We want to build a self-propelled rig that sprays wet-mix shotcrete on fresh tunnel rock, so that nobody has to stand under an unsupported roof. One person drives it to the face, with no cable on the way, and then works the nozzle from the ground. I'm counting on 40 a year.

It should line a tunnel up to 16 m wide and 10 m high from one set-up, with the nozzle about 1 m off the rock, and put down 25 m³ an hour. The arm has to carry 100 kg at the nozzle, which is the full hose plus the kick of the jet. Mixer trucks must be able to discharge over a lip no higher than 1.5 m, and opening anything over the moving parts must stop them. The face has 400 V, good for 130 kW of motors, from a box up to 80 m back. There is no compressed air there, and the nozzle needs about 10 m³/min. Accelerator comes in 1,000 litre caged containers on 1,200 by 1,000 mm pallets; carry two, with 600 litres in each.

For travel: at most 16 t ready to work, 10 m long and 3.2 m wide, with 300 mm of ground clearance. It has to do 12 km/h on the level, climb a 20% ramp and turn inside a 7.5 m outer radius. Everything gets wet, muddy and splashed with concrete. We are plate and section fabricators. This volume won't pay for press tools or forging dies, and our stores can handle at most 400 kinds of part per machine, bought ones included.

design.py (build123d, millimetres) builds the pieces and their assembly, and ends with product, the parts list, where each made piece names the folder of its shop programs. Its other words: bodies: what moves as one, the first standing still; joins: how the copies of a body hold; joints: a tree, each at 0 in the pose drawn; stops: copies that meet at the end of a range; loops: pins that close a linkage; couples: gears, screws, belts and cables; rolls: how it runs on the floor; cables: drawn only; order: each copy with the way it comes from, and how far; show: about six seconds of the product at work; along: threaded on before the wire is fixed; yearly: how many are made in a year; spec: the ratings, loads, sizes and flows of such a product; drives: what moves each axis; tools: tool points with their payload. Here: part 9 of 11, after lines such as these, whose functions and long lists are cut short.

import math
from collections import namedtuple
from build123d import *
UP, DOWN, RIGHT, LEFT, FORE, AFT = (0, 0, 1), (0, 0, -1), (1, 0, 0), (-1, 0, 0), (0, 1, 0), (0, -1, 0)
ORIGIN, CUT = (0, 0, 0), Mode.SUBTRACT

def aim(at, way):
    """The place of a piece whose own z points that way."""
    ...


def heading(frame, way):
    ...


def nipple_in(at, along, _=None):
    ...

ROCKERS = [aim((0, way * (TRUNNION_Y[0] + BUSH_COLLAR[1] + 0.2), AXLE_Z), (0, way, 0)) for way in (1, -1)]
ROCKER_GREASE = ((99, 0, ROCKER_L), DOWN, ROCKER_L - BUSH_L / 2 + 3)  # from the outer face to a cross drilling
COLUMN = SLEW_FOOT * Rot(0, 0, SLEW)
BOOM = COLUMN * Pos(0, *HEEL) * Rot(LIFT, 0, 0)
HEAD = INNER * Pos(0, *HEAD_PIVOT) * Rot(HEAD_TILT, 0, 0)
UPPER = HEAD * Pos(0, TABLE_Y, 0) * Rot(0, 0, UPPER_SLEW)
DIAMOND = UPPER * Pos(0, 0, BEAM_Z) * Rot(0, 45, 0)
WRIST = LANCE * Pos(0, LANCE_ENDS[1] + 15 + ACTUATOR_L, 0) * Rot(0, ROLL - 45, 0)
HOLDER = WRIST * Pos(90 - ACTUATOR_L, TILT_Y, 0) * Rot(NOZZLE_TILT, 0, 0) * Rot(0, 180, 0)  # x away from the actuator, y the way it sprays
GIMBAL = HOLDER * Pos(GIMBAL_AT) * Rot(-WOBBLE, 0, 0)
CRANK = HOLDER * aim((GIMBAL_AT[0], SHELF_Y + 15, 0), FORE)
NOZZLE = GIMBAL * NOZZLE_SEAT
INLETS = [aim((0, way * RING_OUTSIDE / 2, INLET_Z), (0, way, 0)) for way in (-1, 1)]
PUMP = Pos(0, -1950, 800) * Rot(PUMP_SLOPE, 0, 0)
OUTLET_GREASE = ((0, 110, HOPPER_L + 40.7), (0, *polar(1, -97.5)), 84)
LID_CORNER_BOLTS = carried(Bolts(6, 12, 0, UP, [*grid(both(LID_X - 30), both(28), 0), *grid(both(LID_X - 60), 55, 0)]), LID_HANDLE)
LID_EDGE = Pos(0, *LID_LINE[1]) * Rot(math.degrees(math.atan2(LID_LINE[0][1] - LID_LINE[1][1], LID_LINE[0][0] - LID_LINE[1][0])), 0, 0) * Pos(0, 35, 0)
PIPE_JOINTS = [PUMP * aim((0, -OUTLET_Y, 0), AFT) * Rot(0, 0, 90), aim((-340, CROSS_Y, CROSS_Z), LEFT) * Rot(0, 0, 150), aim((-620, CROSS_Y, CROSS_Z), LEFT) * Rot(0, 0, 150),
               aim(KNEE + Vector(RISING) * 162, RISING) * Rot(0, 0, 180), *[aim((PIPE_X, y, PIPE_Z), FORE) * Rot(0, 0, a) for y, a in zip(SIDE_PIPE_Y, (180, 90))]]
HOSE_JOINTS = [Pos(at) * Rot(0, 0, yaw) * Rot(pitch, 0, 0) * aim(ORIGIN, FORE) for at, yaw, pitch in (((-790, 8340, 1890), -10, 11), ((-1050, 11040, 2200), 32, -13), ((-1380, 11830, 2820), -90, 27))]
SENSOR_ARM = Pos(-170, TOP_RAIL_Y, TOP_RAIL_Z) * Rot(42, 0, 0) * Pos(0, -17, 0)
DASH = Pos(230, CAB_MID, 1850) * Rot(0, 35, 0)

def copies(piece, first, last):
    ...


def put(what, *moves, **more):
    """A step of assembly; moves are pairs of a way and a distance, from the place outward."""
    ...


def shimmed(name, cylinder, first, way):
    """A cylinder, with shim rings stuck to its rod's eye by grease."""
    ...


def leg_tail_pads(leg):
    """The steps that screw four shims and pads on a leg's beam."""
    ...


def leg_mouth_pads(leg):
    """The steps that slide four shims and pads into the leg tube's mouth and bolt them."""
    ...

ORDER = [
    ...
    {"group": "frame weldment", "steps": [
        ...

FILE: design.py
        put(["Power pack tray-1"], FORE, 1370),
        put(["Service tray-1"], FORE, 2170),
        put([*copies("Apron tab", 1, 4)], RIGHT, 40),
        put(["Side step-1"], UP, 690),
        put(["Rear deck-1"], UP, 160),
        put(["Middle deck-1"], UP, 30),
        put(["Front deck-1"], UP, 30),
        put(["Tail beam-1"], UP, 20),
        put([*copies("Slew riser", 1, 2)], UP, 20),
        put([*copies("Cross member", 4, 5)], UP, 100),
        put(["Slew base-1"], UP, 20),
        put(["Axle pedestal-5"], UP, 30),
        put(["Nose plate-1"], RIGHT, 1270),
        put([*copies("Head lamp guard", 1, 2)], UP, 180),
        put([*copies("Towing lug", 1, 2)], RIGHT, 980),
        put(["Leg tube-1"], RIGHT, 1420),
        put([*copies("Leg tube collar", 1, 2)], LEFT, 350),
        put([*copies("Leg tube collar", 3, 4)], RIGHT, 350),
        put([*copies("Axle pedestal", 1, 2)], RIGHT, 1010),
        put(["Axle seat-1"], LEFT, 160),
        put(["Axle seat-2"], RIGHT, 160),
        put(["Axle pedestal-3"], RIGHT, 90, UP, 400),
        put(["Axle pedestal-4"], LEFT, 90, UP, 400),
        put([*copies("Rocker cross plate", 1, 2)], UP, 530),
        put(["Drop box plate-1"], DOWN, 290),
        put([*copies("Pump web", 1, 2)], AFT, 1410),
        put([*copies("Pump hanger", 1, 2)], heading(PUMP, UP), 680),
        put([*copies("Clevis lug", 9, 12)], UP, 100),
        put([*copies("Pin stop", 13, 14)], UP, 100),
        put(["Rear wall-1"], UP, 120),
        put(["Eye lug-9"], UP, 440),
        put(["Rear post-5"], LEFT, 70),
        put(["Tray hanger-1"], LEFT, 70),
        put(["Pipe stay-1"], UP, 290),
        put(["Pipe saddle-1"], UP, 20),
        put(["Pipe stay-2"], UP, 370),
        put(["Pipe saddle-2"], UP, 20),
        put(["Pipe stay-3"], UP, 200),
        put(["Pipe saddle-4"], UP, 20),
        put(["Roof beam-3"], RIGHT, 1190),
        put(["Roof beam-4"], UP, 970),
        put(["Top rail-1"], UP, 20),
        put(["Left rail-1"], UP, 20),
        put(["Platform-1"], UP, 20),
        put([*copies("Grab rail", 1, 2)], UP, 20),
        put(["Reel guard-1"], RIGHT, 650),
        put(["Reel shield-1"], FORE, 2180),
        put([*copies("Lamp bracket", 1, 2)], UP, 20),
        put([*copies("Lamp hood", 1, 2)], UP, 190),
        put(["Sensor arm-1"], heading(SENSOR_ARM, UP), 150),
        put(["Tray hanger-2"], LEFT, 70),
        put(["Tray hanger-3"], AFT, 690),
        put(["Tray hanger-4"], DOWN, 630),
        put([*copies("Tray hanger", 5, 6)], RIGHT, 1790),
        put(["Washer tray-1"], AFT, 460),
        put(["Ladder stringer-1"], LEFT, 220),
        put(["Ladder stringer-2"], UP, 820),
        put([*copies("Ladder rung", 1, 3)], LEFT, 80),
        put(["Side guard-1"], RIGHT, 90),
        put(["Reel plate-1"], UP, 970),
        put(["Reel box cover-1"], UP, 1100),
        put([*copies("Eye lug", 10, 11)], UP, 650),
        put(["Reel box side-1"], UP, 890),
        put(["Water reel stay-1"], UP, 90),
        put(["Water reel bracket-1"], AFT, 20),
        put([*copies("Container stop", 1, 4)], UP, 20),
        put([*copies("Edge bar", 3, 6), *copies("Apron tab", 9, 12)], UP, 30),
        put([*copies("Apron tab", 5, 8)], UP, 150),
        put(["Engine rail-1"], UP, 20),
        put(["Cab short post-1"], UP, 20),
        put(["Beacon seat-1"], UP, 20),
        put([*copies("Cab post", 1, 2)], UP, 20),
        put([*copies("Bolt M10x25", 102, 109)], RIGHT, 50),
        put([*copies("Cab short post", 2, 3)], UP, 20),
        put(["Cab rear panel-1"], UP, 1650),
        put([*copies("Cab leaning post", 1, 2)], (0.42262, 0.0, 0.90631), 60),
        put([*copies("Roof beam", 1, 2)], UP, 20),
        put([*copies("Cab tie", 7, 8)], UP, 100),
        put(["Cab tie-9"], RIGHT, 90),
        put(["Cab tie-10"], UP, 630),
        put(["Roof-1"], UP, 20),
        put(["Cab tie-12", *copies("Apron tab", 23, 26)], LEFT, 90),
        put(["Cab panel-2"], RIGHT, 1200),
        put(["Dash-1"], RIGHT, 20),
        put(["Cab tie-11", *copies("Apron tab", 19, 22)], RIGHT, 90),
        put(["Cab panel-1"], RIGHT, 50),
        put(["Hopper handle-2"], RIGHT, 60),
        put(["Lamp hoop-1"], UP, 20),
        put([*copies("Lamp tab", 2, 3)], FORE, 40),
        put(["Beacon seat-2"], UP, 20),
        put([*copies("Beacon cage", 1, 2)], UP, 20),
    ]},
    put(["@frame weldment"]),
    put(["Hatch-5"], LEFT, 50),
    put([*copies("Bolt M10x25", 94, 97)], LEFT, 50),
    put(["Drop box case-1", "Drop box output-1", "Drop box input-1"], DOWN, 220),
    put(["Bolt M16x40-11", "Bolt M16x40-13"], AFT, 62, DOWN, 390),
    put(["Bolt M16x40-12", "Bolt M16x40-14"], AFT, 2130),
    put(["Travel motor-1", "Travel motor shaft-1"], FORE, 380, DOWN, 20),
    put(["Bolt M16x40-15"], FORE, 62, RIGHT, 120),
    put(["Bolt M16x40-16"], FORE, 62, LEFT, 120),
    put([*copies("Bolt M16x40", 17, 18)], FORE, 110, DOWN, 240),
    put(["Grommet-6"], UP, 265, FORE, 20),
    put(["Slewing ring inner-1", "Slewing ring outer-1"], UP, 20),
    put([*copies("Bolt M16x80", 1, 24)], UP, 120),
    {"group": "column weldment", "steps": [
        put(["Column base-1"]),
        put([*copies("Column cheek", 1, 2)], UP, 20),
        put(["Column back-1"], UP, 970),
        put(["Column front-1"], UP, 970),
        put([*copies("Column rib", 1, 4)], UP, 970),
        put([*copies("Pin boss", 1, 4)], UP, 600),
        put([*copies("Pin stop", 2, 4)], heading(COLUMN, LEFT), 30),
    ]},
    put(["@column weldment"], UP, 20),
    put([*copies("Bolt M20x50", 17, 40)], UP, 1010),
    put(["Slew drive-1", "Slew pinion-1"], UP, 194, heading(COLUMN, LEFT), 30),
    put(["Bolt M12x30-22"], UP, 338, LEFT, 20),
    put(["Bolt M12x30-17", "Bolt M12x30-18", "Bolt M12x30-19", "Bolt M12x30-20", "Bolt M12x30-21"], UP, 980),
    put(["Slew drive-2", "Slew pinion-2"], UP, 194, heading(COLUMN, RIGHT), 30),
    put([*copies("Bolt M12x30", 23, 28)], UP, 980),
    put(["Rotary union-1", "Rotary union stem-1"], UP, 1150),
    put([*copies("Bolt M12x30", 73, 78)], UP, 980),
    {"group": "lid", "steps": [
        {"group": "lid weldment", "steps": [
            put(["Lid top-1"]),
            put([*copies("Lid side", 1, 2)], UP, 600),
        ]},
        put(["@lid weldment"]),
        put(["Lid handle-1"], (0.0, -0.99535, 0.09632), 20),
        put([*copies("Bolt M6x12", 36, 37)], (0.0, 0.99535, -0.09632), 810),
        put([*copies("Bolt M6x12", 58, 63)], LID_CORNER_BOLTS.way, 30),
        put(["Lid bar-1"], heading(LID_EDGE, UP), 20),
        put(["Lid post-1"], heading(LID_EDGE, UP), 20),
        put(["Bolt M8x16-30"], heading(LID_EDGE, DOWN), 170),
        put(["Lid post-2"], heading(LID_EDGE, UP), 20),
        put(["Bolt M8x16-31"], heading(LID_EDGE, DOWN), 170),
    ]},
    put(["@lid"], AFT, 70),
    put(["Hinge pin-7"], LEFT, 40),
    put(["Hinge pin-8"], RIGHT, 40),
    put(["Circlip 16-7"], RIGHT, 13, UP, 860),
    put(["Circlip 16-8"], LEFT, 13, UP, 20),
    put(["Gas spring barrel-1", "Gas spring rod-1"], AFT, 840),
    put(["Gas spring pin-1"], RIGHT, 60),
    put(["Circlip 16-9"], LEFT, 30, UP, 20),
    put(["Gas spring pin-2"], LEFT, 62, DOWN, 260),
    put(["Circlip 16-14"], RIGHT, 30),
    {"group": "upper hopper", "steps": [
        {"group": "upper hopper weldment", "steps": [
            put(["Hopper flange-2"]),
            put(["Funnel back-1"], heading(PUMP, UP), 20),
            put([*copies("Funnel side", 1, 2)], heading(PUMP, UP), 240),
            put(["Splash wall-1"], heading(PUMP, UP), 240),
            put(["Hopper rim-1"], heading(PUMP, UP), 440),
            put(["Hopper band-1"], heading(PUMP, UP), 20),
            put(["Hopper handle-1"], heading(PUMP, UP), 30),
            put([*copies("Tipping lug", 2, 3)], RIGHT, 720),
            put(["Spring ear-1", "Lamp tab-1"], LEFT, 140),
            put(["Spring ear-2"], RIGHT, 140),
            put([*copies("Eye lug", 7, 8)], heading(PUMP, UP), 20),
        ]},
        put(["@upper hopper weldment"]),
        put(["Rear skirt-1"], heading(PUMP, UP), 70),
        put([*copies("Bolt M8x16", 19, 23)], heading(PUMP, FORE), 30, heading(PUMP, UP), 20),
        put(["Side skirt-1"], heading(PUMP, UP), 190),
        put([*copies("Bolt M8x16", 24, 26)], RIGHT, 30, heading(PUMP, UP), 20),
        put(["Side skirt-2"], heading(PUMP, UP), 190),
        put([*copies("Bolt M8x16", 27, 29)], LEFT, 30, heading(PUMP, UP), 20),
        {"group": "grate weldment", "steps": [
            put(["Grate side-1"]),
            put(["Grate cross bar-1"], heading(PUMP, UP), 60),
            put(["Grate side-2"], heading(PUMP, UP), 80),
            put([*copies("Grate cross bar", 2, 3)], heading(PUMP, UP), 60),
            put([*copies("Grate bar", 1, 17)], heading(PUMP, FORE), 470),
        ]},
        put(["@grate weldment"], heading(PUMP, UP), 80),
        put(["Hinge pin-5"], RIGHT, 30, heading(PUMP, UP), 20),
        put(["Hinge pin-6"], LEFT, 30, heading(PUMP, UP), 20),
        put(["Circlip 16-5"], LEFT, 11, heading(PUMP, FORE), 100, heading(PUMP, UP), 20),
        put(["Circlip 16-6"], RIGHT, 11, heading(PUMP, FORE), 100, heading(PUMP, UP), 20),
        put(["Grate switch-1"], heading(PUMP, UP), 400),
        put([*copies("Bolt M6x12", 34, 35)], heading(PUMP, AFT), 28, heading(PUMP, UP), 20),
    ]},
    put(["@upper hopper"], DOWN, 380),
    {"group": "pump", "steps": [
        {"group": "hopper weldment", "steps": [
            put(["Hopper front wall-1"]),
            put([*copies("Barrel seat", 1, 2)], heading(PUMP, FORE), 60),
            put(["Swing yoke-1"], heading(PUMP, FORE), 60),
            put([*copies("Clevis lug", 5, 8)], heading(PUMP, UP), 100),
            put([*copies("Pin stop", 15, 16)], heading(PUMP, FORE), 40),
            put(["Hopper left side-1"], heading(PUMP, UP), 570),
            put(["Hopper right side-1"], heading(PUMP, UP), 570),
            put(["Hopper floor-1"], RIGHT, 820),
            put(["Hopper rear wall-1"], heading(PUMP, UP), 460),
            put(["Hopper flange-1"], heading(PUMP, UP), 20),
            put(["Agitator pad-1"], LEFT, 50),
            put(["Agitator pad-2"], RIGHT, 50),
            put([*copies("Tipping bracket", 1, 2)], RIGHT, 690),
            put([*copies("Eye lug", 4, 5)], heading(PUMP, DOWN), 40),
            put(["Eye lug-6"], heading(PUMP, AFT), 80),
            put(["Tipping lug-4"], LEFT, 120),
            put(["Tipping lug-5"], RIGHT, 120),
            put(["Arm lug-1"], RIGHT, 960),
            put(["Arm lug-2"], LEFT, 180),
            put(["Right guide arm-1"], RIGHT, 160),
            put(["Step hanger-1"], RIGHT, 360),
            put(["Step-1"], RIGHT, 190),
            put(["Step skirt-1"], RIGHT, 580),
            put(["Edge bar-1"], DOWN, 90),
            put(["Edge bar-2"], DOWN, 90),
            put(["Guide side-1"], DOWN, 90),
            put(["Guide shelf-3"], heading(PUMP, UP), 20),
            put(["Guide back-2"], heading(PUMP, UP), 20),
            put(["Guide shelf-4"], heading(PUMP, UP), 20),
            put([*copies("Guide side", 4, 5)], RIGHT, 360),
        ]},
        put(["@hopper weldment"]),
        {"group": "S-tube weldment", "steps": [
            put(["S-tube-1"]),
            put(["S-tube arm-1"], UP, 380),
            put(["Wear ring seat-1"], UP, 390),
            put(["S-tube journal-1"], heading(PUMP, AFT), 20),
        ]},
        put(["@S-tube weldment"], heading(PUMP, FORE), 35, heading(PUMP, UP), 530),
        put(["Thrust ring-1"], heading(PUMP, FORE), 28, heading(PUMP, UP), 530),
        put(["Wear ring-1"], heading(PUMP, FORE), 15, heading(PUMP, UP), 530),
        put(["Wear plate-1"], heading(PUMP, AFT), 10, heading(PUMP, UP), 560,
            aside={copy: heading(PUMP, (0, -20, 0)) for copy in ("S-tube-1", "S-tube arm-1", "Wear ring seat-1", "S-tube journal-1", "Thrust ring-1", "Wear ring-1")}),
        put([*copies("Bolt M16x40", 27, 30)], heading(PUMP, FORE), 80),
        put([*copies("Port seal", 1, 2)], heading(PUMP, FORE), 60),
        put([*copies("Delivery cylinder", 1, 2)], heading(PUMP, FORE), 30),
        put([*copies("Tie rod", 1, 4)], heading(PUMP, FORE), 1120),
        {"group": "pump drive", "steps": [
            {"group": "water box weldment", "steps": [
                put(["Barrel seat-3"]),
                put(["Water box rear wall-1"], heading(PUMP, UP), 310),
                put(["Barrel seat-4"], heading(PUMP, UP), 320),
                put(["Water box trough-1"], heading(PUMP, UP), 350),
                put(["Water box front wall-1"], heading(PUMP, UP), 350),
            ]},
            put(["@water box weldment"]),
            put(["Bolt M16x40-37"], heading(PUMP, DOWN), 50),
            put(["Pump drive barrel-2", "Pump drive rod-2"], heading(PUMP, FORE), 120),
            put([*copies("Bolt M20x50", 51, 54)], heading(PUMP, FORE), 1110),
            {"group": "right piston", "steps": [
                put(["Piston body-2"]),
                put(["Piston cup-2"], heading(PUMP, FORE), 130),
                put(["Piston plate-2"], heading(PUMP, FORE), 30),
                put(["Piston spacer-2"], heading(PUMP, FORE), 30),
                put(["Bolt M10x40-9", "Bolt M10x40-12"], heading(PUMP, FORE), 55, RIGHT, 100),
                put([*copies("Bolt M10x40", 10, 11)], heading(PUMP, FORE), 55, LEFT, 100),
            ]},
            put(["@right piston"], heading(PUMP, AFT), 210),
            put(["Bolt M10x25-42", "Bolt M10x25-45"], heading(PUMP, FORE), 30, RIGHT, 30, heading(PUMP, UP), 260),
            put([*copies("Bolt M10x25", 43, 44)], heading(PUMP, FORE), 30, LEFT, 30, heading(PUMP, UP), 260),
            put(["Pump drive barrel-1", "Pump drive rod-1"], heading(PUMP, FORE), 1020),
            put([*copies("Bolt M20x50", 47, 50)], heading(PUMP, FORE), 1110),
            {"group": "left piston", "steps": [
                put(["Piston body-1"]),
                put(["Piston cup-1"], heading(PUMP, FORE), 130),
                put(["Piston plate-1"], heading(PUMP, FORE), 30),
                put(["Piston spacer-1"], heading(PUMP, FORE), 30),
                put(["Bolt M10x40-5", "Bolt M10x40-8"], heading(PUMP, FORE), 55, RIGHT, 100),
                put([*copies("Bolt M10x40", 6, 7)], heading(PUMP, FORE), 55, LEFT, 100),
            ]},
            put(["@left piston"], heading(PUMP, AFT), 30),
            put(["Bolt M10x25-38", "Bolt M10x25-41"], heading(PUMP, FORE), 30, RIGHT, 30, heading(PUMP, UP), 260),
            put([*copies("Bolt M10x25", 39, 40)], heading(PUMP, FORE), 30, LEFT, 30, heading(PUMP, UP), 260),
        ]},
        put(["@pump drive"], heading(PUMP, FORE), 1400),
        put([*copies("Lock nut M20", 1, 4)], heading(PUMP, FORE), 60),
        put(["Hatch-1"], heading(PUMP, UP), 30),
        put([*copies("Bolt M10x25", 34, 37)], heading(PUMP, UP), 40),
        put(["Level sensor-1"], heading(PUMP, FORE), 50),
        put(["Valve shaft-1"], heading(PUMP, FORE), 320, UP, 240),
        {"group": "shaft bearing", "steps": [
            put(["Shaft bearing-1"]),
            put(["Shaft seal-2"], heading(PUMP, AFT), 30),
            put(["Shaft seal-1"], heading(PUMP, AFT), 30),
            put(["Grease nipple-13"], LEFT, 30),
        ]},
        put(["@shaft bearing"], heading(PUMP, FORE), 397, heading(PUMP, UP), 60),
        put([*copies("Bolt M12x30", 49, 50)], heading(PUMP, FORE), 97, heading(PUMP, UP), 20),
        put([*copies("Bolt M12x30", 51, 52)], heading(PUMP, FORE), 100),
        {"group": "crank weldment", "steps": [
            put(["Crank plate-1"]),
            put(["Crank hub-1"], UP, 240),
            put(["Crank plate-2"], UP, 120),
            put([*copies("Pin stop", 17, 18)], heading(PUMP, FORE), 20),
        ]},
        put(["@crank weldment"], heading(PUMP, FORE), 100, UP, 260),
        {"group": "clean-out door", "steps": [
            {"group": "clean-out door weldment", "steps": [
                put(["Clean-out door-1"]),
                put(["Clean-out lever-1", "Tipping lug-1"], heading(PUMP, DOWN), 40),
                put(["Clean-out grip-1"], heading(PUMP, UP), 40),
            ]},
            put(["@clean-out door weldment"]),
            put(["Clean-out gasket-1"], heading(PUMP, UP), 40),
        ]},
        put(["@clean-out door"], heading(PUMP, DOWN), 260),
        put(["Hinge pin-1"], LEFT, 50),
        put(["Hinge pin-2", "Lock pin-1"], RIGHT, 50),
        put(["Circlip 16-1"], RIGHT, 13, heading(PUMP, DOWN), 60),
        put(["Circlip 16-2"], LEFT, 13, heading(PUMP, DOWN), 60),
        put(["Grate switch-2"], LEFT, 140),
        put([*copies("Bolt M6x12", 32, 33)], heading(PUMP, DOWN), 30, LEFT, 140),
        put(["Shaft nut-1"], heading(PUMP, AFT), 32, heading(PUMP, UP), 260),
        put(["Shaft nut-2"], heading(PUMP, FORE), 60, heading(PUMP, UP), 260),
        *[put([f"Swing barrel-{k}", f"Swing rod-{k}"], heading(PUMP, UP), 160) for k in (2, 1)],
        put([*copies("Clevis pin", 5, 8)], heading(PUMP, FORE), 90, heading(PUMP, UP), 160),
        put([*copies("Circlip 25", 12, 15)], heading(PUMP, AFT), 10, heading(PUMP, UP), 160),
        put([*copies("Grease nipple", 19, 22)], heading(PUMP, FORE), 40, heading(PUMP, UP), 160),
        {"group": "outlet", "steps": [
            {"group": "outlet weldment", "steps": [
                put(["Outlet housing-1"]),
                put(["Outlet flange-1"], heading(PUMP, FORE), 140),
                put(["Elbow stay plate-1"], heading(PUMP, UP), 130),
                put(["Belly hanger-7"], heading(PUMP, UP), 20),
            ]},
            put(["@outlet weldment"]),
            put(["Outlet seal-1"], heading(PUMP, FORE), 100),
            put(["Rocker bush-3"], heading(PUMP, FORE), 80),
            put(["Outlet seal-2"], heading(PUMP, FORE), 30),
            put(["Outlet gland-1"], heading(PUMP, FORE), 40),
            put([*copies("Bolt M10x25", 114, 119)], heading(PUMP, FORE), 50),
            put(["Grease nipple-14"], heading(PUMP * aim(ORIGIN, AFT) * nipple_in(*OUTLET_GREASE), UP), 30, UP, 20),
        ]},
        put(["@outlet"], heading(PUMP, AFT), 130),
        put(["Bolt M6x12-31"], heading(PUMP, UP), 30),
        put([*copies("Bolt M16x40", 31, 34)], heading(PUMP, AFT), 60),
        put([*copies("Bolt M16x40", 35, 36)], heading(PUMP, AFT), 62, heading(PUMP, UP), 20),
        {"group": "agitator weldment", "steps": [
            put(["Agitator shaft-1"]),
            put(["Agitator paddle-1"], heading(PUMP, UP), 20),
            put(["Agitator paddle-2"], RIGHT, 750),
            put([*copies("Agitator paddle", 3, 4)], heading(PUMP, UP), 50),
        ]},
        put(["@agitator weldment"], heading(PUMP, UP), 220),
        put(["Agitator motor-1", "Agitator motor shaft-1"], RIGHT, 110),
        put([*copies("Bolt M12x30", 55, 56)], RIGHT, 36, heading(PUMP, UP), 200),
        put(["Agitator bearing-1", "Agitator motor shaft-2"], LEFT, 110),
        put([*copies("Bolt M12x30", 53, 54)], LEFT, 90),
        put(["Guide roller-7"], heading(PUMP, AFT), 80),
        put(["Roller bolt-7"], LEFT, 370),
        put(["Lock nut M16-15"], RIGHT, 40),
        put(["Guide roller-8"], heading(PUMP, AFT), 80),
        put(["Roller bolt-8"], LEFT, 370),
        put(["Lock nut M16-16"], RIGHT, 40),
        put(["Guide roller-5"], RIGHT, 360),
        put(["Roller bolt-5"], heading(PUMP, UP), 370),
        put(["Lock nut M16-13"], heading(PUMP, DOWN), 30, RIGHT, 20),
        put(["Guide roller-6"], RIGHT, 110),
        put(["Roller bolt-6"], heading(PUMP, UP), 370),
        put(["Lock nut M16-14"], heading(PUMP, DOWN), 700),
    ]},
    put(["@pump"], DOWN, 30, heading(PUMP, AFT), 820),
    put([*copies("Bolt M20x50", 41, 46)], heading(PUMP, AFT), 70),
    put(["Hinge pin-3"], LEFT, 50, DOWN, 20),
    put(["Hinge pin-4"], RIGHT, 50, DOWN, 20),
    put(["Circlip 16-3"], RIGHT, 13, heading(PUMP, AFT), 100),
    put(["Circlip 16-4"], LEFT, 13, heading(PUMP, AFT), 100),
    put(["Gas spring pin-5"], RIGHT, 55, heading(PUMP, AFT), 60),
    put(["Gas spring pin-6"], LEFT, 55, heading(PUMP, AFT), 60),
    put(["Hopper spring barrel-1", "Hopper spring rod-1"], LEFT, 45),
    put(["Hopper spring barrel-2", "Hopper spring rod-2"], RIGHT, 45, AFT, 20),
    put(["Gas spring pin-3", "Circlip 16-12"], LEFT, 55),
    put(["Gas spring pin-4", "Circlip 16-13"], RIGHT, 55),
    put(["Circlip 16-10"], RIGHT, 10, heading(PUMP, AFT), 60, heading(PUMP, DOWN), 60),
    put(["Circlip 16-11"], LEFT, 10, heading(PUMP, AFT), 60, heading(PUMP, DOWN), 60),
    put(["Outlet elbow-1"], LEFT, 210),
    put(["Line coupling-1"], heading(PUMP, DOWN), 105, heading(PUMP, AFT), 20),
    put(["Line coupling-2"], heading(PIPE_JOINTS[1], LEFT), 105, heading(PUMP, UP), 160),
    {"group": "cross pipe weldment", "steps": [
        put(["Cross pipe-1"]),
        put([*copies("Pipe collar", 1, 2)], UP, 160),
    ]},
    put(["@cross pipe weldment"], heading(PIPE_JOINTS[1], RIGHT), 170),
    put(["Line coupling-3"], heading(PIPE_JOINTS[1], LEFT), 105, UP, 150),
    put(["Knee bend-1"], heading(PIPE_JOINTS[1], RIGHT), 220),
    put(["Rising bend-1"], UP, 130),
    put(["Line coupling-5"], RIGHT, 105, UP, 210),
    put(["Line coupling lever half-1"], heading(PUMP, UP), 137, heading(PUMP, AFT), 20),
    put(["Line coupling-4"], FORE, 104, UP, 20),
    {"group": "pipe arm", "steps": [
        {"group": "pipe arm weldment", "steps": [
            put(["Pipe saddle-3"]),
            put(["Pipe arm-1"], heading(PUMP, UP), 20),
            put(["Left guide arm-1"], heading(PUMP, UP), 220),
            put(["Guide shelf-1"], heading(PUMP, UP), 20),
            put(["Guide back-1"], heading(PUMP, UP), 20),
            put(["Guide shelf-2"], heading(PUMP, UP), 20),
            put([*copies("Guide side", 2, 3)], RIGHT, 360),
        ]},
        put(["@pipe arm weldment"]),
        put(["Guide roller-3"], heading(PUMP, AFT), 80),
        put(["Roller bolt-3"], LEFT, 370),
        put(["Lock nut M16-11"], RIGHT, 40),
        put(["Guide roller-4"], heading(PUMP, AFT), 80),
        put(["Roller bolt-4"], LEFT, 370),
        put(["Lock nut M16-12"], RIGHT, 40),
        put(["Guide roller-1"], RIGHT, 360),
        put(["Roller bolt-1"], heading(PUMP, UP), 370),
        put(["Lock nut M16-9"], heading(PUMP, DOWN), 40),
        put(["Guide roller-2"], RIGHT, 110),
        put(["Roller bolt-2"], heading(PUMP, UP), 370),
        put(["Lock nut M16-10"], heading(PUMP, DOWN), 40),
    ]},
    put(["@pipe arm"], LEFT, 74, heading(PIPE_JOINTS[1], FORE), 450),
    put(["U-bolt-4"], heading(PUMP, DOWN), 190),
    put([*copies("Lock nut M16", 5, 6)], heading(PUMP, UP), 40),
    put(["Arm pin-1"], heading(PUMP, UP), 96, heading(PUMP, AFT), 100),
    put(["Circlip 25-16"], heading(PUMP, DOWN), 30),
    put(["Washer pump-1"], FORE, 430, DOWN, 20),
    put([*copies("Bolt M10x25", 58, 61)], DOWN, 40),
    put(["Dosing pump-1"], FORE, 2473, LEFT, 20),
    put([*copies("Bolt M10x25", 70, 73)], DOWN, 40),
    put(["Power pack motor-1"], UP, 27, FORE, 800, DOWN, 135, LEFT, 26, DOWN, 600),
    put([*copies("Bolt M20x80", 1, 4)], DOWN, 150),
    put([*copies("Lock nut M20", 5, 6)], UP, 30, LEFT, 80),
    put([*copies("Lock nut M20", 7, 8)], UP, 30, RIGHT, 180),
    put(["Pump stack-1"], AFT, 10, UP, 27, AFT, 1500, DOWN, 135, LEFT, 30, DOWN, 600),
    put(["Bolt M16x40-59"], FORE, 1210, DOWN, 20),
    put(["Bolt M16x40-62"], FORE, 1468, DOWN, 20),
    put(["Bolt M16x40-61"], FORE, 45, LEFT, 55, AFT, 150, DOWN, 300),
    put(["Bolt M16x40-63"], FORE, 60, UP, 60, RIGHT, 20),
    put(["Bolt M16x40-64"], FORE, 60, RIGHT, 20),
    put(["Bolt M16x40-58", "Bolt M16x40-60", "Bolt M16x40-65"], FORE, 60),
    {"group": "fuel tank", "steps": [
        {"group": "fuel tank weldment", "steps": [
            put(["Small tank floor-1"]),
            put(["Small tank shell-1"], UP, 20),
            put([*copies("Small tank end", 2, 3)], UP, 400),
            put(["Tank cock-1"], AFT, 60),
            put(["Tank cock-2"], FORE, 60),
            put(["Filler neck-2"], UP, 20),
        ]},
        put(["@fuel tank weldment"]),
    ]},
    put(["@fuel tank"], FORE, 773, DOWN, 20),
    put(["Bolt M8x16-68"], UP, 81, LEFT, 20),
    put(["Bolt M8x16-69", "Bolt M8x16-71"], UP, 51, LEFT, 20),
    put(["Bolt M8x16-70"], UP, 30, AFT, 20),
    put(["Battery-1"], RIGHT, 518, DOWN, 20),
    put([*copies("Bolt M8x16", 76, 77)], DOWN, 40),
    put(["Battery-2"], RIGHT, 250, DOWN, 20),
    put([*copies("Bolt M8x16", 78, 79)], DOWN, 40),
    put(["Battery isolator-1"], UP, 52, LEFT, 20),

    {"group": "carrier cabinet", "steps": [
        {"group": "carrier cabinet weldment", "steps": [
            put(["Cabinet floor-4"]),
            put(["Cabinet shell-4"], UP, 20),
            put(["Cabinet gear plate-4"], UP, 980),
            put(["Cabinet front-4"], UP, 980),
            put(["Seal seat-4"], UP, 980),
            put(["Cabinet roof-4"], UP, 20),
        ]},
        put(["@carrier cabinet weldment"]),
        put(["Door seal-4"], LEFT, 20),
        put(["Controller-2"], LEFT, 320),
        put([*copies("Bolt M6x12", 50, 51)], LEFT, 330),
    ]},
    put(["@carrier cabinet"], RIGHT, 710),
    put([*copies("Bolt M8x16", 95, 99)], UP, 90, LEFT, 270),
    put(["Cable gland-4"], UP, 100, AFT, 60, LEFT, 200),
    put(["Cabinet cover-2"], LEFT, 14, AFT, 250, UP, 20),
    put([*copies("Bolt M10x25", 90, 93)], LEFT, 30),
    put(["Stop button body-2"], FORE, 720),
    put(["Stop button nut-2"], AFT, 66, UP, 20),
    put(["Steering unit-1", "Steering wheel-1"], heading(DASH, UP), 342, heading(DASH, LEFT), 20),
    put(["Bolt M10x25-110"], heading(DASH, DOWN), 181, FORE, 1260, UP, 20),
    put(["Bolt M10x25-111"], heading(DASH, DOWN), 43, FORE, 270),
    put(["Display-1"], FORE, 380, UP, 20),
    put(["Bolt M6x12-56"], heading(DASH, DOWN), 166, FORE, 1120, UP, 20),
    put(["Bolt M6x12-57"], heading(DASH, DOWN), 28, FORE, 100),
    put(["Pedal unit-1"], UP, 150, RIGHT, 900),
    put([*copies("Bolt M8x16", 100, 103)], UP, 200, RIGHT, 900),
    put(["Brake block-1"], DOWN, 60),
    put([*copies("Bolt M10x25", 112, 113)], UP, 60, RIGHT, 900),
    put(["Seat-1"], UP, 592, FORE, 20),
    put([*copies("Bolt M8x16", 104, 107)], UP, 30, FORE, 430),
    put(["Hatch-4"], RIGHT, 50),
    put([*copies("Bolt M10x25", 98, 101)], RIGHT, 50),
    {"group": "apron weldment", "steps": [
        put(["Side apron-1"]),
        put([*copies("Hinge post", 7, 8)], RIGHT, 20),
        put(["Side door-1"], RIGHT, 50),
        put([*copies("Hinge socket", 7, 8)], FORE, 26, RIGHT, 50),
        put(["Pin stop-1"], RIGHT, 50),
    ]},
    put(["@apron weldment"], RIGHT, 20),
    put([*copies("Bolt M10x25", 1, 4)], RIGHT, 40),
    *[put([f"Latch stud-{k}", f"Latch lever-{k}"], RIGHT, 40) for k in (7, 8)],
    {"group": "left leg", "steps": [
        {"group": "left leg weldment", "steps": [
            put(["Leg beam-1"]),
            put(["Leg plate-1"], UP, 220),
            put(["Leg housing-1"], UP, 870),
            put(["Leg cap-1"], UP, 20),
            put(["Leg cap-3"], LEFT, 180),
        ]},
        put(["@left leg weldment"]),
        *leg_tail_pads(0),
        shimmed("left leg cylinder", ["Leg slide barrel-1", "Leg slide rod-1"], 4, FORE),
        put(["@left leg cylinder"], RIGHT, 900),
        put(["Leg rod pin-1"], FORE, 210),
        put(["Shim ring 25-3"], AFT, 30),
        put(["Circlip 25-3"], AFT, 30),
        put(["Jack barrel-1", "Jack rod-1"], UP, 1330),
        put([*copies("Bolt M16x40", 1, 4)], UP, 150),
        put(["Foot-1"], LEFT, 150),
        put(["Bolt M16x40-9"], DOWN, 80),
    ]},
    put(["@left leg"], LEFT, 910),
    *leg_mouth_pads(0),
    put(["Leg base pin-1"], FORE, 230),
    put(["Shim ring 25-1"], AFT, 13, UP, 20),
    put(["Circlip 25-1"], AFT, 13, UP, 20),
    {"group": "right leg", "steps": [
        {"group": "right leg weldment", "steps": [
            put(["Leg beam-2"]),
            put(["Leg plate-2"], UP, 220),
            put(["Leg housing-2"], UP, 870),
            put(["Leg cap-2"], UP, 20),
            put(["Leg cap-4"], RIGHT, 180),
        ]},
        put(["@right leg weldment"]),
        *leg_tail_pads(1),
        shimmed("right leg cylinder", ["Leg slide barrel-2", "Leg slide rod-2"], 7, AFT),
        put(["@right leg cylinder"], LEFT, 900),
        put(["Leg rod pin-2"], AFT, 210),
        put(["Shim ring 25-6"], FORE, 30),
        put(["Circlip 25-4"], FORE, 30),
        put(["Jack barrel-2", "Jack rod-2"], UP, 1330),
        put([*copies("Bolt M16x40", 5, 8)], UP, 150),
        put(["Foot-2"], RIGHT, 150),
        put(["Bolt M16x40-10"], DOWN, 80),
    ]},
    put(["@right leg"], RIGHT, 910),
    *leg_mouth_pads(1),
    put(["Leg base pin-2"], AFT, 225, DOWN, 20),
    put(["Shim ring 25-2"], FORE, 30),
    put(["Circlip 25-2"], FORE, 30),
    {"group": "rear axle", "steps": [
        put(["Axle housing-1", "Axle knuckle-1", "Axle steering knuckle-1", "Axle half shafts-1", "Axle pinion-1", "Axle cylinder barrel-1",
             *copies("Axle cylinder barrel", 3, 4), "Axle cylinder rod-1", *copies("Axle cylinder rod", 3, 4), *copies("Axle hub", 1, 2),
             "Axle track rod-1"]),
        {"group": "front rocker", "steps": [
            {"group": "front rocker weldment", "steps": [
                put(["Rocker bracket-1"]),
                put(["Rocker boss-1"], FORE, 60),
            ]},
            put(["@front rocker weldment"]),
            put(["Outlet seal-3"], AFT, 70),
            put(["Rocker bush-1"], AFT, 70),
            put(["Grease nipple-23"], heading(ROCKERS[0] * nipple_in(*ROCKER_GREASE), UP), 30),
        ]},
        put(["@front rocker"], FORE, 140),
        {"group": "rear rocker", "steps": [
            {"group": "rear rocker weldment", "steps": [
                put(["Rocker bracket-2"]),
                put(["Rocker boss-2"], AFT, 60),
            ]},
            put(["@rear rocker weldment"]),
            put(["Outlet seal-4"], FORE, 70),
            put(["Rocker bush-2"], FORE, 70),
            put(["Grease nipple-24"], heading(ROCKERS[1] * nipple_in(*ROCKER_GREASE), UP), 30),
        ]},
        put(["@rear rocker"], AFT, 80),
    ]},
    put(["@rear axle"], DOWN, 110),
    put([*copies("Bolt M20x50", 9, 12)], AFT, 74, UP, 30),
    put([*copies("Bolt M20x50", 13, 16)], FORE, 74, UP, 30),
    put([*copies("Clevis pin", 3, 4)], FORE, 76, UP, 20),
    put([*copies("Circlip 25", 10, 11)], AFT, 13, UP, 20),
    put([*copies("Grease nipple", 17, 18)], FORE, 76, UP, 20),
    put(["Axle housing-2", "Axle knuckle-2", "Axle steering knuckle-2", *copies("Axle hub", 3, 4), "Axle half shafts-2", "Axle pinion-2",
         "Axle track rod-2", "Axle cylinder barrel-2", "Axle cylinder rod-2"], DOWN, 100),
    put([*copies("Bolt M20x50", 1, 4), "Bolt M20x50-6", "Bolt M20x50-8"], DOWN, 320),
    put(["Bolt M20x50-5"], DOWN, 92, FORE, 20),
    put(["Bolt M20x50-7"], DOWN, 121, LEFT, 140, DOWN, 200),
    put(["Wheel rim-1", "Tyre-1"], LEFT, 310),
    put([*copies("Wheel nut", 1, 10)], LEFT, 120),
    put(["Wheel rim-2", "Tyre-2"], RIGHT, 310),
    put([*copies("Wheel nut", 11, 20)], RIGHT, 120),
    put(["Wheel rim-3", "Tyre-3"], RIGHT, 320),
    put([*copies("Wheel nut", 21, 30)], RIGHT, 120),
    put(["Wheel rim-4", "Tyre-4"], LEFT, 320),
    put([*copies("Wheel nut", 31, 40)], LEFT, 120),
    put(["Propeller shaft-1"], DOWN, 260),
    put([*copies("Bolt M12x30", 1, 2)], FORE, 49, DOWN, 60),
    put([*copies("Bolt M12x30", 3, 4)], FORE, 49, UP, 430),
    put([*copies("Bolt M12x30", 9, 10)], AFT, 49, DOWN, 60),
    put(["Bolt M12x30-11"], AFT, 1157, LEFT, 60),
    put(["Bolt M12x30-12"], AFT, 1157, RIGHT, 60),
    put(["Propeller shaft-2"], DOWN, 260),
    put([*copies("Bolt M12x30", 5, 6)], AFT, 49, DOWN, 60),
    put(["Bolt M12x30-7"], AFT, 1363, RIGHT, 60, DOWN, 20),
    put(["Bolt M12x30-8"], AFT, 187, AFT, 940, LEFT, 60),
    put([*copies("Bolt M12x30", 13, 14)], FORE, 49, DOWN, 60),
    put(["Bolt M12x30-15"], FORE, 49, RIGHT, 60, DOWN, 20),
    put(["Bolt M12x30-16"], FORE, 287, LEFT, 60),
    put(["Work lamp-6", "Work lamp lens-6"], FORE, 30),
    put(["Bolt M10x25-51"], AFT, 50),
    {"group": "main boom", "steps": [
        {"group": "outer boom weldment", "steps": [
            put(["Pin boss-5"]),
            put(["Boom lug-1"], heading(BOOM, UP), 200),
            put(["Outer boom-1"], heading(BOOM, UP), 170),
            put(["Boom lug-2"], heading(BOOM, UP), 550),
            put(["Pin boss-6"], heading(BOOM, UP), 500),
            put(["Anchor boss-5", "Anchor boss-7"], heading(COLUMN, LEFT), 60),
            put(["Anchor boss-6", "Anchor boss-8"], heading(COLUMN, RIGHT), 60),
            put([*copies("Pin stop", 5, 6), "Pin stop-10"], heading(COLUMN, LEFT), 30),
            put([*copies("Pivot boss", 1, 2)], heading(COLUMN, RIGHT), 260),
            put([*copies("Mouth collar", 1, 2)], heading(BOOM, FORE), 220),
            put(["Boom tail plate-1"], heading(BOOM, UP), 330),
            put(["Lamp bar-3"], heading(BOOM, UP), 20),
            put([*copies("Lamp plate", 1, 2)], heading(BOOM, UP), 20),
            put([*copies("Hose guide", 1, 4)], heading(BOOM, UP), 170),
            put(["Eye lug-1"], FORE, 2760),
            put([*copies("Eye lug", 2, 3)], heading(COLUMN, LEFT), 170),
        ]},
        put(["@outer boom weldment"]),
        {"group": "inner boom", "steps": [
            {"group": "inner boom weldment", "steps": [
                put(["Pivot boss-3"]),
                put(["Tip lug-1"], heading(COLUMN, RIGHT), 80),
                put(["Inner boom-1"], heading(BOOM, UP), 410),
                put(["Tip lug-2"], heading(BOOM, UP), 260),
                put(["Pivot boss-4"], heading(COLUMN, RIGHT), 80),
                put(["Anchor boss-1"], heading(COLUMN, RIGHT), 15, heading(BOOM, FORE), 1100),
                put(["Anchor boss-2"], heading(COLUMN, LEFT), 15, heading(BOOM, FORE), 1100),
                put(["Pin stop-9"], heading(COLUMN, LEFT), 30),
            ]},
            put(["@inner boom weldment"]),
            put(["Pivot bush-3"], heading(COLUMN, LEFT), 80),
            put(["Pivot bush-4"], heading(COLUMN, RIGHT), 80),
            put(["Reach barrel-1", "Reach rod-1"], heading(BOOM, AFT), 730),
            put(["Inner boom pin-1"], heading(COLUMN, LEFT), 190),
            put(["Shim ring 40-1"], heading(COLUMN, RIGHT), 30),
            put(["Circlip 40-1"], heading(COLUMN, RIGHT), 30),
            put(["Head barrel-1", "Head rod-1"], (-0.09505, 0.98712, 0.12869), 840),
            put(["Inner boom pin-2"], heading(COLUMN, LEFT), 190),
            put(["Shim ring 40-2"], heading(COLUMN, RIGHT), 30),
            put(["Circlip 40-2"], heading(COLUMN, RIGHT), 30),
            put(["Pad shim-1"], heading(BOOM, UP), 20),
            put(["Slide pad-1"], heading(BOOM, UP), 20),
            put([*copies("Pad screw", 1, 2)], heading(BOOM, UP), 40),
            put(["Pad shim-2"], heading(BOOM, UP), 190),
            put(["Slide pad-2"], heading(BOOM, UP), 190),
            put([*copies("Pad screw", 3, 4)], heading(COLUMN, RIGHT), 40),
            put(["Pad shim-3"], heading(COLUMN, LEFT), 140),
            put(["Slide pad-3"], heading(COLUMN, LEFT), 140),
            put([*copies("Pad screw", 5, 6)], heading(BOOM, DOWN), 40),
            put(["Pad shim-4"], heading(BOOM, UP), 190),
            put(["Slide pad-4"], heading(BOOM, UP), 190),
            put([*copies("Pad screw", 7, 8)], heading(COLUMN, LEFT), 40),
        ]},
        put(["@inner boom"], heading(BOOM, FORE), 5140),
        put(["Levelling pin-1"], heading(COLUMN, LEFT), 320),
        put(["Grease nipple-1"], heading(COLUMN, LEFT), 30),
        put(["Circlip 40-3"], heading(COLUMN, RIGHT), 30),
        put(["Inclination sensor-2"], heading(BOOM, AFT), 30),
        put([*copies("Bolt M6x12", 1, 2)], heading(BOOM, AFT), 60),
        put(["Pad shim-19"], heading(BOOM, FORE), 180, heading(BOOM, UP), 120),
        put(["Slide pad-19"], heading(BOOM, FORE), 180, heading(BOOM, UP), 120),
        put([*copies("Bolt M6x18", 5, 6)], heading(COLUMN, LEFT), 40),
        put(["Pad shim-20"], heading(BOOM, FORE), 180, heading(BOOM, UP), 260),
        put(["Slide pad-20"], heading(BOOM, FORE), 180, heading(BOOM, UP), 260),
        put([*copies("Bolt M6x18", 7, 8)], heading(COLUMN, LEFT), 80),
        put(["Pad shim-21"], heading(BOOM, FORE), 180, heading(BOOM, UP), 260),
        put(["Slide pad-21"], heading(BOOM, FORE), 180, heading(BOOM, UP), 260),
        put([*copies("Bolt M6x18", 9, 10)], heading(COLUMN, RIGHT), 80),
        put(["Pad shim-22"], heading(BOOM, FORE), 180, heading(BOOM, UP), 120),
        put(["Slide pad-22"], heading(BOOM, FORE), 180, heading(BOOM, UP), 120),
        put([*copies("Bolt M6x18", 11, 12)], heading(COLUMN, RIGHT), 40),
        put(["Boom lamp-2"], heading(BOOM, FORE), 102, heading(BOOM, UP), 20),
        put(["Bolt M8x16-3"], heading(BOOM, FORE), 70),
        put(["Bolt M8x16-4"], heading(BOOM, FORE), 30, heading(COLUMN, RIGHT), 210),
        put(["Pivot bush-1"], heading(COLUMN, LEFT), 80),
        put(["Pivot bush-2"], heading(COLUMN, RIGHT), 80),
        put(["Pad shim-17"], heading(BOOM, FORE), 1940),
        put(["Slide pad-17"], heading(BOOM, FORE), 1940),
        put([*copies("Bolt M6x18", 1, 2)], heading(BOOM, DOWN), 40),
        put(["Pad shim-18"], heading(BOOM, FORE), 2180),
        put(["Slide pad-18"], heading(BOOM, FORE), 2180),
        put([*copies("Bolt M6x18", 3, 4)], heading(BOOM, UP), 40),
        put(["Boom lamp-1"], heading(BOOM, FORE), 70),
        put([*copies("Bolt M8x16", 1, 2)], heading(BOOM, FORE), 70),
        put(["Boom lamp-3"], heading(BOOM, FORE), 70),
        put([*copies("Bolt M8x16", 5, 6)], heading(BOOM, FORE), 70),
        put(["Boom lamp-4"], heading(BOOM, FORE), 70),
        put([*copies("Bolt M8x16", 7, 8)], heading(BOOM, FORE), 70),
    ]},
    put(["@main boom"], heading(BOOM, UP), 250),
    put(["Column pin-1"], heading(COLUMN, LEFT), 370),
    put(["Grease nipple-2"], heading(COLUMN, LEFT), 30),
    put(["Grease nipple-3"], heading(COLUMN, RIGHT), 30),
    put(["Circlip 60-1"], heading(COLUMN, RIGHT), 30),
    {"group": "head", "steps": [
        {"group": "head weldment", "steps": [
            put(["Pin boss-7"]),
            put(["Head cheek-1"], heading(HEAD, UP), 320),
            put(["Boom tail plate-2"], heading(HEAD, UP), 330),
            put(["Head cheek-2"], heading(HEAD, UP), 510),
            put(["Pin boss-8"], heading(HEAD, UP), 340),
            put(["Anchor boss-3"], heading(COLUMN, LEFT), 60),
            put(["Anchor boss-4"], heading(COLUMN, RIGHT), 60),
            put([*copies("Pin stop", 7, 8)], heading(COLUMN, LEFT), 30),
            put(["Head table-1"], heading(HEAD, UP), 20),
            put(["Head valve plate-1"], heading(COLUMN, RIGHT), 220),
        ]},
        put(["@head weldment"]),
        put(["Valve bank-1"], heading(HEAD, AFT), 20),
        put([*copies("Bolt M10x25", 17, 20)], heading(HEAD, FORE), 50),
        put(["Inclination sensor-1"], heading(HEAD, FORE), 20),
        put([*copies("Bolt M6x12", 3, 4)], heading(HEAD, FORE), 60),
        put(["Turntable case-1", "Turntable ring-1"], heading(HEAD, UP), 40),
        put([*copies("Bolt M16x40", 19, 26)], heading(HEAD, DOWN), 560),
    ]},
    put(["@head"], heading(HEAD, UP), 340),
    put(["Boom pin-2"], heading(COLUMN, LEFT), 310),
    put(["Grease nipple-10"], heading(COLUMN, LEFT), 30),
    put(["Grease nipple-11"], heading(COLUMN, RIGHT), 30),
    put(["Circlip 60-4"], heading(COLUMN, RIGHT), 30),
    put(["Levelling pin-4"], heading(COLUMN, LEFT), 320),
    put(["Grease nipple-12"], heading(COLUMN, LEFT), 30),
    put(["Circlip 40-6"], heading(COLUMN, RIGHT), 30),
    put(["Levelling barrel-1", "Levelling rod-1"], heading(COLUMN, FORE), 4680),
    put(["Levelling pin-2"], heading(COLUMN, LEFT), 320),
    put(["Grease nipple-6"], heading(COLUMN, LEFT), 30),
    put(["Circlip 40-4"], heading(COLUMN, RIGHT), 30),
    put(["Levelling pin-3"], heading(COLUMN, LEFT), 320),
    put(["Grease nipple-9"], heading(COLUMN, LEFT), 30),
    put(["Circlip 40-5"], heading(COLUMN, RIGHT), 30),
    put(["Lift barrel-1", "Lift rod-1"], heading(COLUMN, FORE), 4700),
    put(["Column pin-2"], heading(COLUMN, LEFT), 370),
    put(["Grease nipple-4"], heading(COLUMN, LEFT), 30),
    put(["Grease nipple-5"], heading(COLUMN, RIGHT), 30),
    put(["Circlip 60-2"], heading(COLUMN, RIGHT), 30),
    put(["Boom pin-1"], heading(COLUMN, LEFT), 310),
    put(["Grease nipple-7"], heading(COLUMN, LEFT), 30),
    put(["Grease nipple-8"], heading(COLUMN, RIGHT), 30),
    put(["Circlip 60-3"], heading(COLUMN, RIGHT), 30),
    put(["Valve bank-2"], UP, 20),
    put([*copies("Bolt M10x25", 9, 12)], DOWN, 40),
    put(["Valve bank-3"], UP, 20),
    put([*copies("Bolt M10x25", 13, 16)], DOWN, 40),
    put(["Valve bank-4"], UP, 20),
    put(["Bolt M10x25-5"], DOWN, 281, AFT, 1820),
    put(["Bolt M10x25-6"], DOWN, 281, RIGHT, 1210),
    put([*copies("Bolt M10x25", 7, 8)], DOWN, 40),
    put(["Head junction box-1"], heading(COLUMN, LEFT), 20),
    put([*copies("Bolt M8x16", 9, 12)], heading(COLUMN, LEFT), 160),
    {"group": "upper boom", "steps": [
        {"group": "cradle", "steps": [
            {"group": "cradle weldment", "steps": [
                put(["Cradle base-1"]),
                put([*copies("Cradle skirt", 1, 2)], heading(HEAD, UP), 20),
                put(["Cradle tube-1"], heading(HEAD, UP), 130),
                put(["Cradle collar-1"], heading(HEAD, UP), 340),
                put([*copies("Clevis lug", 1, 2)], heading(UPPER, LEFT), 190),
                put(["Pin stop-11"], heading(UPPER, LEFT), 190),
                put(["Lamp yoke-1"], heading(HEAD, UP), 120),
                put(["Lamp roof-1"], heading(HEAD, UP), 20),
            ]},
            put(["@cradle weldment"]),
            put(["Pad shim-23"], heading(UPPER, AFT), 160),
            put(["Slide pad-23"], heading(UPPER, AFT), 160),
            put(["Bolt M6x12-5"], heading(DIAMOND, DOWN), 290),
            put(["Bolt M6x12-6"], heading(DIAMOND, DOWN), 28, heading(UPPER, AFT), 130),
            put(["Beam barrel-1", "Beam rod-1"], UP, 6, heading(UPPER, AFT), 830),
            put(["Clevis pin-1"], heading(UPPER, LEFT), 80),
            put(["Circlip 25-5"], heading(UPPER, RIGHT), 30),
            put(["Grease nipple-15"], heading(UPPER, LEFT), 130),
            put(["Pad shim-24"], heading(UPPER, FORE), 820),
            put(["Slide pad-24"], heading(UPPER, FORE), 820),
            put([*copies("Bolt M6x12", 7, 8)], heading(DIAMOND, LEFT), 30),
            put(["Pad shim-25"], heading(UPPER, FORE), 820),
            put(["Slide pad-25"], heading(UPPER, FORE), 820),
            put([*copies("Bolt M6x12", 9, 10)], heading(DIAMOND, UP), 30),
            put(["Pad shim-26"], heading(UPPER, FORE), 820),
            put(["Slide pad-26"], heading(UPPER, FORE), 820),
            put(["Bolt M6x12-11"], heading(DIAMOND, RIGHT), 290),
            put(["Bolt M6x12-12"], heading(DIAMOND, RIGHT), 28, heading(UPPER, AFT), 130),
            put(["Pad shim-27"], heading(UPPER, FORE), 160),
            put(["Slide pad-27"], heading(UPPER, FORE), 160),
            put([*copies("Bolt M6x12", 13, 14)], heading(DIAMOND, DOWN), 30),
            put(["Pad shim-28"], heading(UPPER, FORE), 160),
            put(["Slide pad-28"], heading(UPPER, FORE), 160),
            put(["Bolt M6x12-15"], heading(DIAMOND, LEFT), 28, LEFT, 20),
            put(["Bolt M6x12-16"], heading(DIAMOND, LEFT), 30),
            put(["Pad shim-29"], heading(UPPER, FORE), 160),
            put(["Slide pad-29"], heading(UPPER, FORE), 160),
            put(["Bolt M6x12-17"], heading(DIAMOND, UP), 28, RIGHT, 20),
            put(["Bolt M6x12-18"], heading(DIAMOND, UP), 30),
            put(["Pad shim-30"], heading(UPPER, FORE), 160),
            put(["Slide pad-30"], heading(UPPER, FORE), 160),
            put([*copies("Bolt M6x12", 19, 20)], heading(DIAMOND, RIGHT), 30),
        ]},
        put(["@cradle"]),
        {"group": "beam weldment", "steps": [
            put(["Clevis lug-3"]),
            put(["Pin stop-12"], heading(UPPER, LEFT), 20),
            put(["Beam tail plate-1"], heading(HEAD, UP), 80),
            put(["Clevis lug-4"], heading(HEAD, UP), 320),
            put(["Beam-1"], heading(HEAD, UP), 230),
        ]},
        put(["@beam weldment"], heading(UPPER, AFT), 1770),
        put(["Clevis pin-2"], heading(UPPER, LEFT), 80),
        put(["Circlip 25-6"], heading(UPPER, RIGHT), 30),
        put(["Grease nipple-16"], heading(UPPER, LEFT), 130),
        {"group": "lance", "steps": [
            {"group": "lance weldment", "steps": [
                put(["Lance-1"]),
                put(["Lance flange-1"], UP, 210),
            ]},
            put(["@lance weldment"]),
            shimmed("lance cylinder", ["Lance barrel-1", "Lance rod-1"], 10, heading(DIAMOND, LEFT)),
            put(["@lance cylinder"], heading(UPPER, AFT), 2340),
            put(["Lance pin-1"], heading(DIAMOND, LEFT), 150),
            put(["Shim ring 25-9"], heading(DIAMOND, RIGHT), 30),
            put(["Circlip 25-8"], heading(DIAMOND, RIGHT), 30),
            put(["Pad shim-5"], UP, 130),
            put(["Slide pad-5"], UP, 130),
            put([*copies("Pad screw", 9, 10)], heading(DIAMOND, UP), 40),
            put(["Pad shim-6"], heading(DIAMOND, UP), 120),
            put(["Slide pad-6"], heading(DIAMOND, UP), 120),
            put([*copies("Pad screw", 11, 12)], heading(DIAMOND, RIGHT), 40),
            put(["Pad shim-7"], heading(DIAMOND, LEFT), 120),
            put(["Slide pad-7"], heading(DIAMOND, LEFT), 120),
            put([*copies("Pad screw", 13, 14)], heading(DIAMOND, DOWN), 40),
            put(["Pad shim-8"], UP, 130),
            put(["Slide pad-8"], UP, 130),
            put([*copies("Pad screw", 15, 16)], heading(DIAMOND, LEFT), 40),
        ]},
        put(["@lance"], heading(UPPER, FORE), 2410),
        put(["Leg rod pin-3"], heading(DIAMOND, LEFT), 180),
        *[put([ring], heading(DIAMOND, RIGHT), 30) for ring in copies("Shim ring 25", 12, 17)],
        put(["Circlip 25-7"], heading(DIAMOND, RIGHT), 30),
        put(["Pad shim-31"], FORE, 133, heading(DIAMOND, LEFT), 120),
        put(["Slide pad-31"], FORE, 133, heading(DIAMOND, LEFT), 120),
        put([*copies("Bolt M6x12", 21, 22)], heading(DIAMOND, DOWN), 30),
        put(["Pad shim-32"], heading(UPPER, FORE), 132, UP, 110),
        put(["Slide pad-32"], heading(UPPER, FORE), 132, UP, 110),
        put([*copies("Bolt M6x12", 23, 24)], heading(DIAMOND, LEFT), 30),
        put(["Pad shim-33"], FORE, 133, UP, 110),
        put(["Slide pad-33"], FORE, 133, UP, 110),
        put([*copies("Bolt M6x12", 25, 26)], heading(DIAMOND, UP), 30),
        put(["Pad shim-34"], heading(UPPER, FORE), 132, heading(DIAMOND, UP), 120),
        put(["Slide pad-34"], heading(UPPER, FORE), 132, heading(DIAMOND, UP), 120),
        put([*copies("Bolt M6x12", 27, 28)], heading(DIAMOND, RIGHT), 30),
        put(["Boom lamp-5"], heading(UPPER, FORE), 70),
        put([*copies("Bolt M8x16", 13, 14)], heading(UPPER, FORE), 70),
        put(["Boom lamp-6"], heading(UPPER, FORE), 70),
        put([*copies("Bolt M8x16", 15, 16)], heading(UPPER, FORE), 70),
        put(["Signal lamp-1"], heading(HEAD, UP), 20),
        put(["Bolt M10x25-21"], heading(HEAD, DOWN), 43, heading(UPPER, RIGHT), 420),
    ]},
    put(["@upper boom"], heading(HEAD, UP), 20),
    put([*copies("Bolt M12x30", 29, 36)], heading(HEAD, UP), 50),
    put(["Rotary actuator-1", "Rotary actuator output-1"], heading(UPPER, FORE), 30),
    put([*copies("Bolt M12x30", 37, 42)], heading(UPPER, FORE), 280),
    {"group": "wrist weldment", "steps": [
        put(["Wrist flange-1"]),
        put(["Wrist cheek-1"], UP, 150),
    ]},
    put(["@wrist weldment"], heading(UPPER, FORE), 30),
    put([*copies("Bolt M10x25", 22, 27)], heading(UPPER, FORE), 300),
    put(["Rotary actuator-2", "Rotary actuator output-2"], heading(WRIST, LEFT), 30),
    put([*copies("Bolt M12x30", 43, 48)], heading(WRIST, LEFT), 240),
    {"group": "holder weldment", "steps": [
        put(["Holder plate-1"]),
        put(["Wobble shelf-1"], heading(HOLDER, DOWN), 170),
        put(["Gimbal post-1"], heading(HOLDER, FORE), 80),
    ]},
    put(["@holder weldment"], heading(WRIST, LEFT), 30),
    put([*copies("Bolt M10x25", 28, 33)], heading(WRIST, LEFT), 50),
    {"group": "yoke", "steps": [
        put(["Gimbal block-1"]),
        {"group": "yoke weldment", "steps": [
            put(["Yoke strap-1"]),
            put(["Yoke tail-1"], UP, 120),
            put(["Yoke strap-2"], heading(WRIST, RIGHT), 70),
            put(["Nozzle collar-1"], heading(GIMBAL, DOWN), 160),
        ]},
        put(["@yoke weldment"], heading(WRIST, RIGHT), 70),
        put(["Shoulder screw-1"], heading(GIMBAL, DOWN), 50),
        put(["Shoulder screw-2"], heading(GIMBAL, UP), 50),
        put(["Ball stud-1", "Ball socket-1"], heading(GIMBAL, AFT), 30),
        put(["Wobble crank-1"], heading(HOLDER, AFT), 40),
    ]},
    put(["@yoke"], heading(WRIST, LEFT), 100),
    put(["Circlip 25-9"], heading(WRIST, LEFT), 30),
    put(["Wobble motor-1", "Wobble motor shaft-1"], heading(HOLDER, AFT), 1720),
    put([*copies("Bolt M8x16", 17, 18)], heading(HOLDER, AFT), 1700),
    put(["Bolt M6x12-29"], heading(CRANK, LEFT), 20, heading(CRANK, FORE), 60),
    put(["Bolt M6x12-30"], heading(CRANK, RIGHT), 20),
    {"group": "nozzle", "steps": [
        put(["Nozzle body-1"]),
        put([*copies("Nozzle O-ring", 1, 2)], in_place="opened"),
        put(["Injection ring-1"], heading(GIMBAL, AFT), 130),
        put(["Bolt M6x18-29"], heading(NOZZLE, RIGHT), 30),
        *[put([f"Inlet valve-{k}"], heading(NOZZLE * at, UP), 40) for k, at in enumerate(INLETS, 1)],
    ]},
    put(["@nozzle"], heading(GIMBAL, AFT), 460),
    put(["Nozzle tip-1"], heading(GIMBAL, FORE), 20),
    put([*copies("Bolt M10x40", 1, 4)], heading(GIMBAL, FORE), 340),
    {"group": "side pipe weldment", "steps": [
        put(["Side pipe-1"]),
        put([*copies("Pipe collar", 3, 4)], UP, 160),
    ]},
    put(["@side pipe weldment"], LEFT, 190),
    put([*copies("U-bolt", 2, 3)], UP, 190),
    put([*copies("Lock nut M16", 1, 4)], DOWN, 40),
    put(["Reducer-1"], UP, 170),
    put(["U-bolt-1"], UP, 140),
    put([*copies("Lock nut M16", 7, 8)], DOWN, 40),
    put(["Line coupling-6"], UP, 90),
    put([*copies("Line coupling lever half", 2, 3)], heading(PIPE_JOINTS[1], RIGHT), 90),
    put(["Line coupling lever half-4"], AFT, 90),
    put(["Line coupling lever half-5"], LEFT, 90),
    put(["Line coupling lever half-6"], DOWN, 90),
    put(["Hose end-1"], UP, 150),
    put(["Hose end-2"], heading(GIMBAL, AFT), 200),
    {"group": "first hose joint", "steps": [
        put(["Hose end-3"]),
        put(["Hose end-4"], heading(HOSE_JOINTS[0], RIGHT), 130),
        put(["Hose clamp-5"], heading(HOSE_JOINTS[0], RIGHT), 80),
        put(["Hose clamp-6"], heading(HOSE_JOINTS[0], LEFT), 80),
        put(["Bolt M12x30-61"], heading(HOSE_JOINTS[0], RIGHT), 100),
        put(["Bolt M12x30-62"], heading(HOSE_JOINTS[0], LEFT), 100),
    ]},
    put(["@first hose joint"], (0.0, -0.34202, 0.93969), 1460),
    {"group": "second hose joint", "steps": [
        put(["Hose end-5"]),
        put(["Hose end-6"], heading(HOSE_JOINTS[1], RIGHT), 130),
        put(["Hose clamp-7"], heading(HOSE_JOINTS[1], RIGHT), 80),
        put(["Hose clamp-8"], heading(HOSE_JOINTS[1], LEFT), 80),
        put(["Bolt M12x30-63"], heading(HOSE_JOINTS[1], RIGHT), 100),
        put(["Bolt M12x30-64"], heading(HOSE_JOINTS[1], LEFT), 100),
    ]},
    put(["@second hose joint"], (-0.11925, 0.17031, 0.97815), 20),
    {"group": "third hose joint", "steps": [
        put(["Hose end-7"]),
        put(["Hose end-8"], heading(HOSE_JOINTS[2], RIGHT), 130),
        put(["Hose clamp-9"], heading(HOSE_JOINTS[2], RIGHT), 80),
        put(["Hose clamp-10"], heading(HOSE_JOINTS[2], LEFT), 80),
        put(["Bolt M12x30-65"], heading(HOSE_JOINTS[2], RIGHT), 100),
        put(["Bolt M12x30-66"], heading(HOSE_JOINTS[2], LEFT), 100),
    ]},
    put(["@third hose joint"], UP, 20),
    put(["Hose clamp-1"], DOWN, 90),
    put(["Hose clamp-2"], UP, 90),
    put(["Bolt M12x30-57"], DOWN, 110),
    put(["Bolt M12x30-58"], UP, 110),
    put(["Hose clamp-3"], heading(GIMBAL, UP), 100),
    put(["Hose clamp-4"], heading(GIMBAL, DOWN), 100),
    put(["Bolt M12x30-59"], heading(GIMBAL, UP), 100),
    put(["Bolt M12x30-60"], heading(GIMBAL, DOWN), 110),
    put(["Reversing camera-1"], RIGHT, 130),
